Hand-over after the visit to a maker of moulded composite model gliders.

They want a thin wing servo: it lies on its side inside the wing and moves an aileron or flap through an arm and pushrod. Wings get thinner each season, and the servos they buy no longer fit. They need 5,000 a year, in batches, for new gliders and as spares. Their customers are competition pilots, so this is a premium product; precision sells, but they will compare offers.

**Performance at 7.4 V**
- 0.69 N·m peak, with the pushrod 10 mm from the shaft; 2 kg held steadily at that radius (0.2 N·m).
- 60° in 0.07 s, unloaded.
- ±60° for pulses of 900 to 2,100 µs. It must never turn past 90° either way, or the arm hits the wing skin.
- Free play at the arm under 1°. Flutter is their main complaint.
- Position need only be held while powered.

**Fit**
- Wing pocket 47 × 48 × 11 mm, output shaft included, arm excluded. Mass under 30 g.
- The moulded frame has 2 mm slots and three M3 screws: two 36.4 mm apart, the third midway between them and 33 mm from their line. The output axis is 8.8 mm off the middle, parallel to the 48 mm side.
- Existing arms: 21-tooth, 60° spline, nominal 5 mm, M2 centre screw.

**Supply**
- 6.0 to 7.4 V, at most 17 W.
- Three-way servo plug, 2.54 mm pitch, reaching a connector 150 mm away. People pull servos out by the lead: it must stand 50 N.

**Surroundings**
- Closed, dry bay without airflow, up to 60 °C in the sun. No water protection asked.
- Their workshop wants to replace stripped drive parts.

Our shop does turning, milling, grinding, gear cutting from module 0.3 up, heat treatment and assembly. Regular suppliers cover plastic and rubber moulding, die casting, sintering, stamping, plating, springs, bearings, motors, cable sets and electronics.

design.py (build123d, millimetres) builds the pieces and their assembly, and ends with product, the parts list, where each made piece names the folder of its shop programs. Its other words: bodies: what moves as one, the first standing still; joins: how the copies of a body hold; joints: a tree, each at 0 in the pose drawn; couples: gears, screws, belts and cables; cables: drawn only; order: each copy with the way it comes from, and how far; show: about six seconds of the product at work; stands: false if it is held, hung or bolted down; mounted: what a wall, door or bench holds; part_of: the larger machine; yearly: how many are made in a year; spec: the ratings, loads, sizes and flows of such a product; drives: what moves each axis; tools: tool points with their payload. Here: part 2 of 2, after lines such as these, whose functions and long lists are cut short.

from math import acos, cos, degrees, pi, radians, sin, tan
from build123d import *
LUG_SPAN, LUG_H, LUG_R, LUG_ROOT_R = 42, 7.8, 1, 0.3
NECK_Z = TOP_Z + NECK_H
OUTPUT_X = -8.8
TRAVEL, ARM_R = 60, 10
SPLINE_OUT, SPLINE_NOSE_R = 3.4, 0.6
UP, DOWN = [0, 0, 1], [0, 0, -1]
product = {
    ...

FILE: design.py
    "order": [
        *({"group": f"gear {gear}", "steps": [{"put": [f"Pinion {gear}-1"]}, {"put": [f"Wheel {gear}-1"], "from": DOWN, "travel": 3}]} for gear in range(1, 5)),
        # The motor pinion is pressed on against an anvil pin under the shaft's rear end, so that commutator and cap take no force
        {"group": "motor", "steps": [{"put": ["Motor can-1", "Motor rotor-1"]}, {"put": ["Motor pinion-1"], "from": UP, "travel": 3}]},
        {"group": "output", "steps": [{"put": ["Output gear-1"]}, {"put": ["Stop pin-1"], "from": DOWN, "travel": 12}]},
        {"group": "deck", "steps": [
            {"put": ["Middle case-1"]},
            {"put": ["Lower inner ring-1", "Lower outer ring-1"], "from": DOWN, "travel": 9},
            {"put": ["Bush-2"], "from": UP, "travel": 6}]},
        {"group": "cup", "steps": [{"put": ["Bottom case-1"]}, {"put": ["Insulating film-1"], "from": UP, "travel": 17}]},
        # The servo is built upside down in its lid, so that each gear finds its axle standing; each is greased as it goes on
        {"put": ["Top case-1"]},
        {"put": ["Upper inner ring-2", "Upper outer ring-2"], "from": DOWN, "travel": 13},
        {"put": ["Upper inner ring-1", "Upper outer ring-1"], "from": DOWN, "travel": 11},
        {"put": ["Bush-1"], "from": DOWN, "travel": 11},
        {"put": ["First gear pin-1"], "from": DOWN, "travel": 11},
        {"put": ["@output"], "from": DOWN, "travel": 17},
        *({"put": [f"@gear {gear}"], "from": DOWN, "travel": 17} for gear in (4, 3, 2)),
        {"put": ["Second shim-1"], "from": DOWN, "travel": 8},
        {"put": ["@gear 1"], "from": DOWN, "travel": 8},
        {"put": ["First shim-1"], "from": DOWN, "travel": 8},
        {"put": ["@deck"], "from": DOWN, "travel": 12},
        # The potentiometer goes onto the tail's flat in plain view
        {"put": ["Potentiometer body-1", "Potentiometer rotor-1"], "from": DOWN, "travel": 6},
        {"put": ["@motor"], "from": DOWN, "travel": 12},
        # Board and grommet are bonded to the deck; the wires are soldered and the travel is calibrated before the cup goes on
        {"put": ["Control board-1"], "from": DOWN, "travel": 6},
        {"put": ["Grommet-1"], "from": DOWN, "travel": 5},
        {"put": ["Plug-1"], "from": [0, 1, 0], "travel": 5},
        {"put": ["@cup"], "from": DOWN, "travel": 17},
        {"put": [f"Case screw-{k}" for k in range(1, 5)], "from": UP, "travel": 22},
    ],
    "show": [
        {"move": {"output": TRAVEL}, "seconds": 1.2},
        {"move": {"output": -TRAVEL}, "seconds": 2},
        {"move": {"output": 25}, "seconds": 1},
        {"move": {"output": -25}, "seconds": 0.8},
        {"move": {"output": 0}, "seconds": 1},
    ],
    "stands": False,
    "mounted": ["Top case-1", "Bottom case-1"],
    "part_of": "model glider's wing",
    "spec": {
        "grams": 29, "volts": 7.4, "watts": 17, "size": [LUG_SPAN, None, NECK_Z + SPLINE_OUT],
        "loads": [{"joint": "output", "newton_metres": 0.69}, {"on": "Output gear-1", "newtons": 69, "way": [-1, 0, 0], "at": [OUTPUT_X, 0, NECK_Z + SPLINE_OUT / 2]}],
    },
}
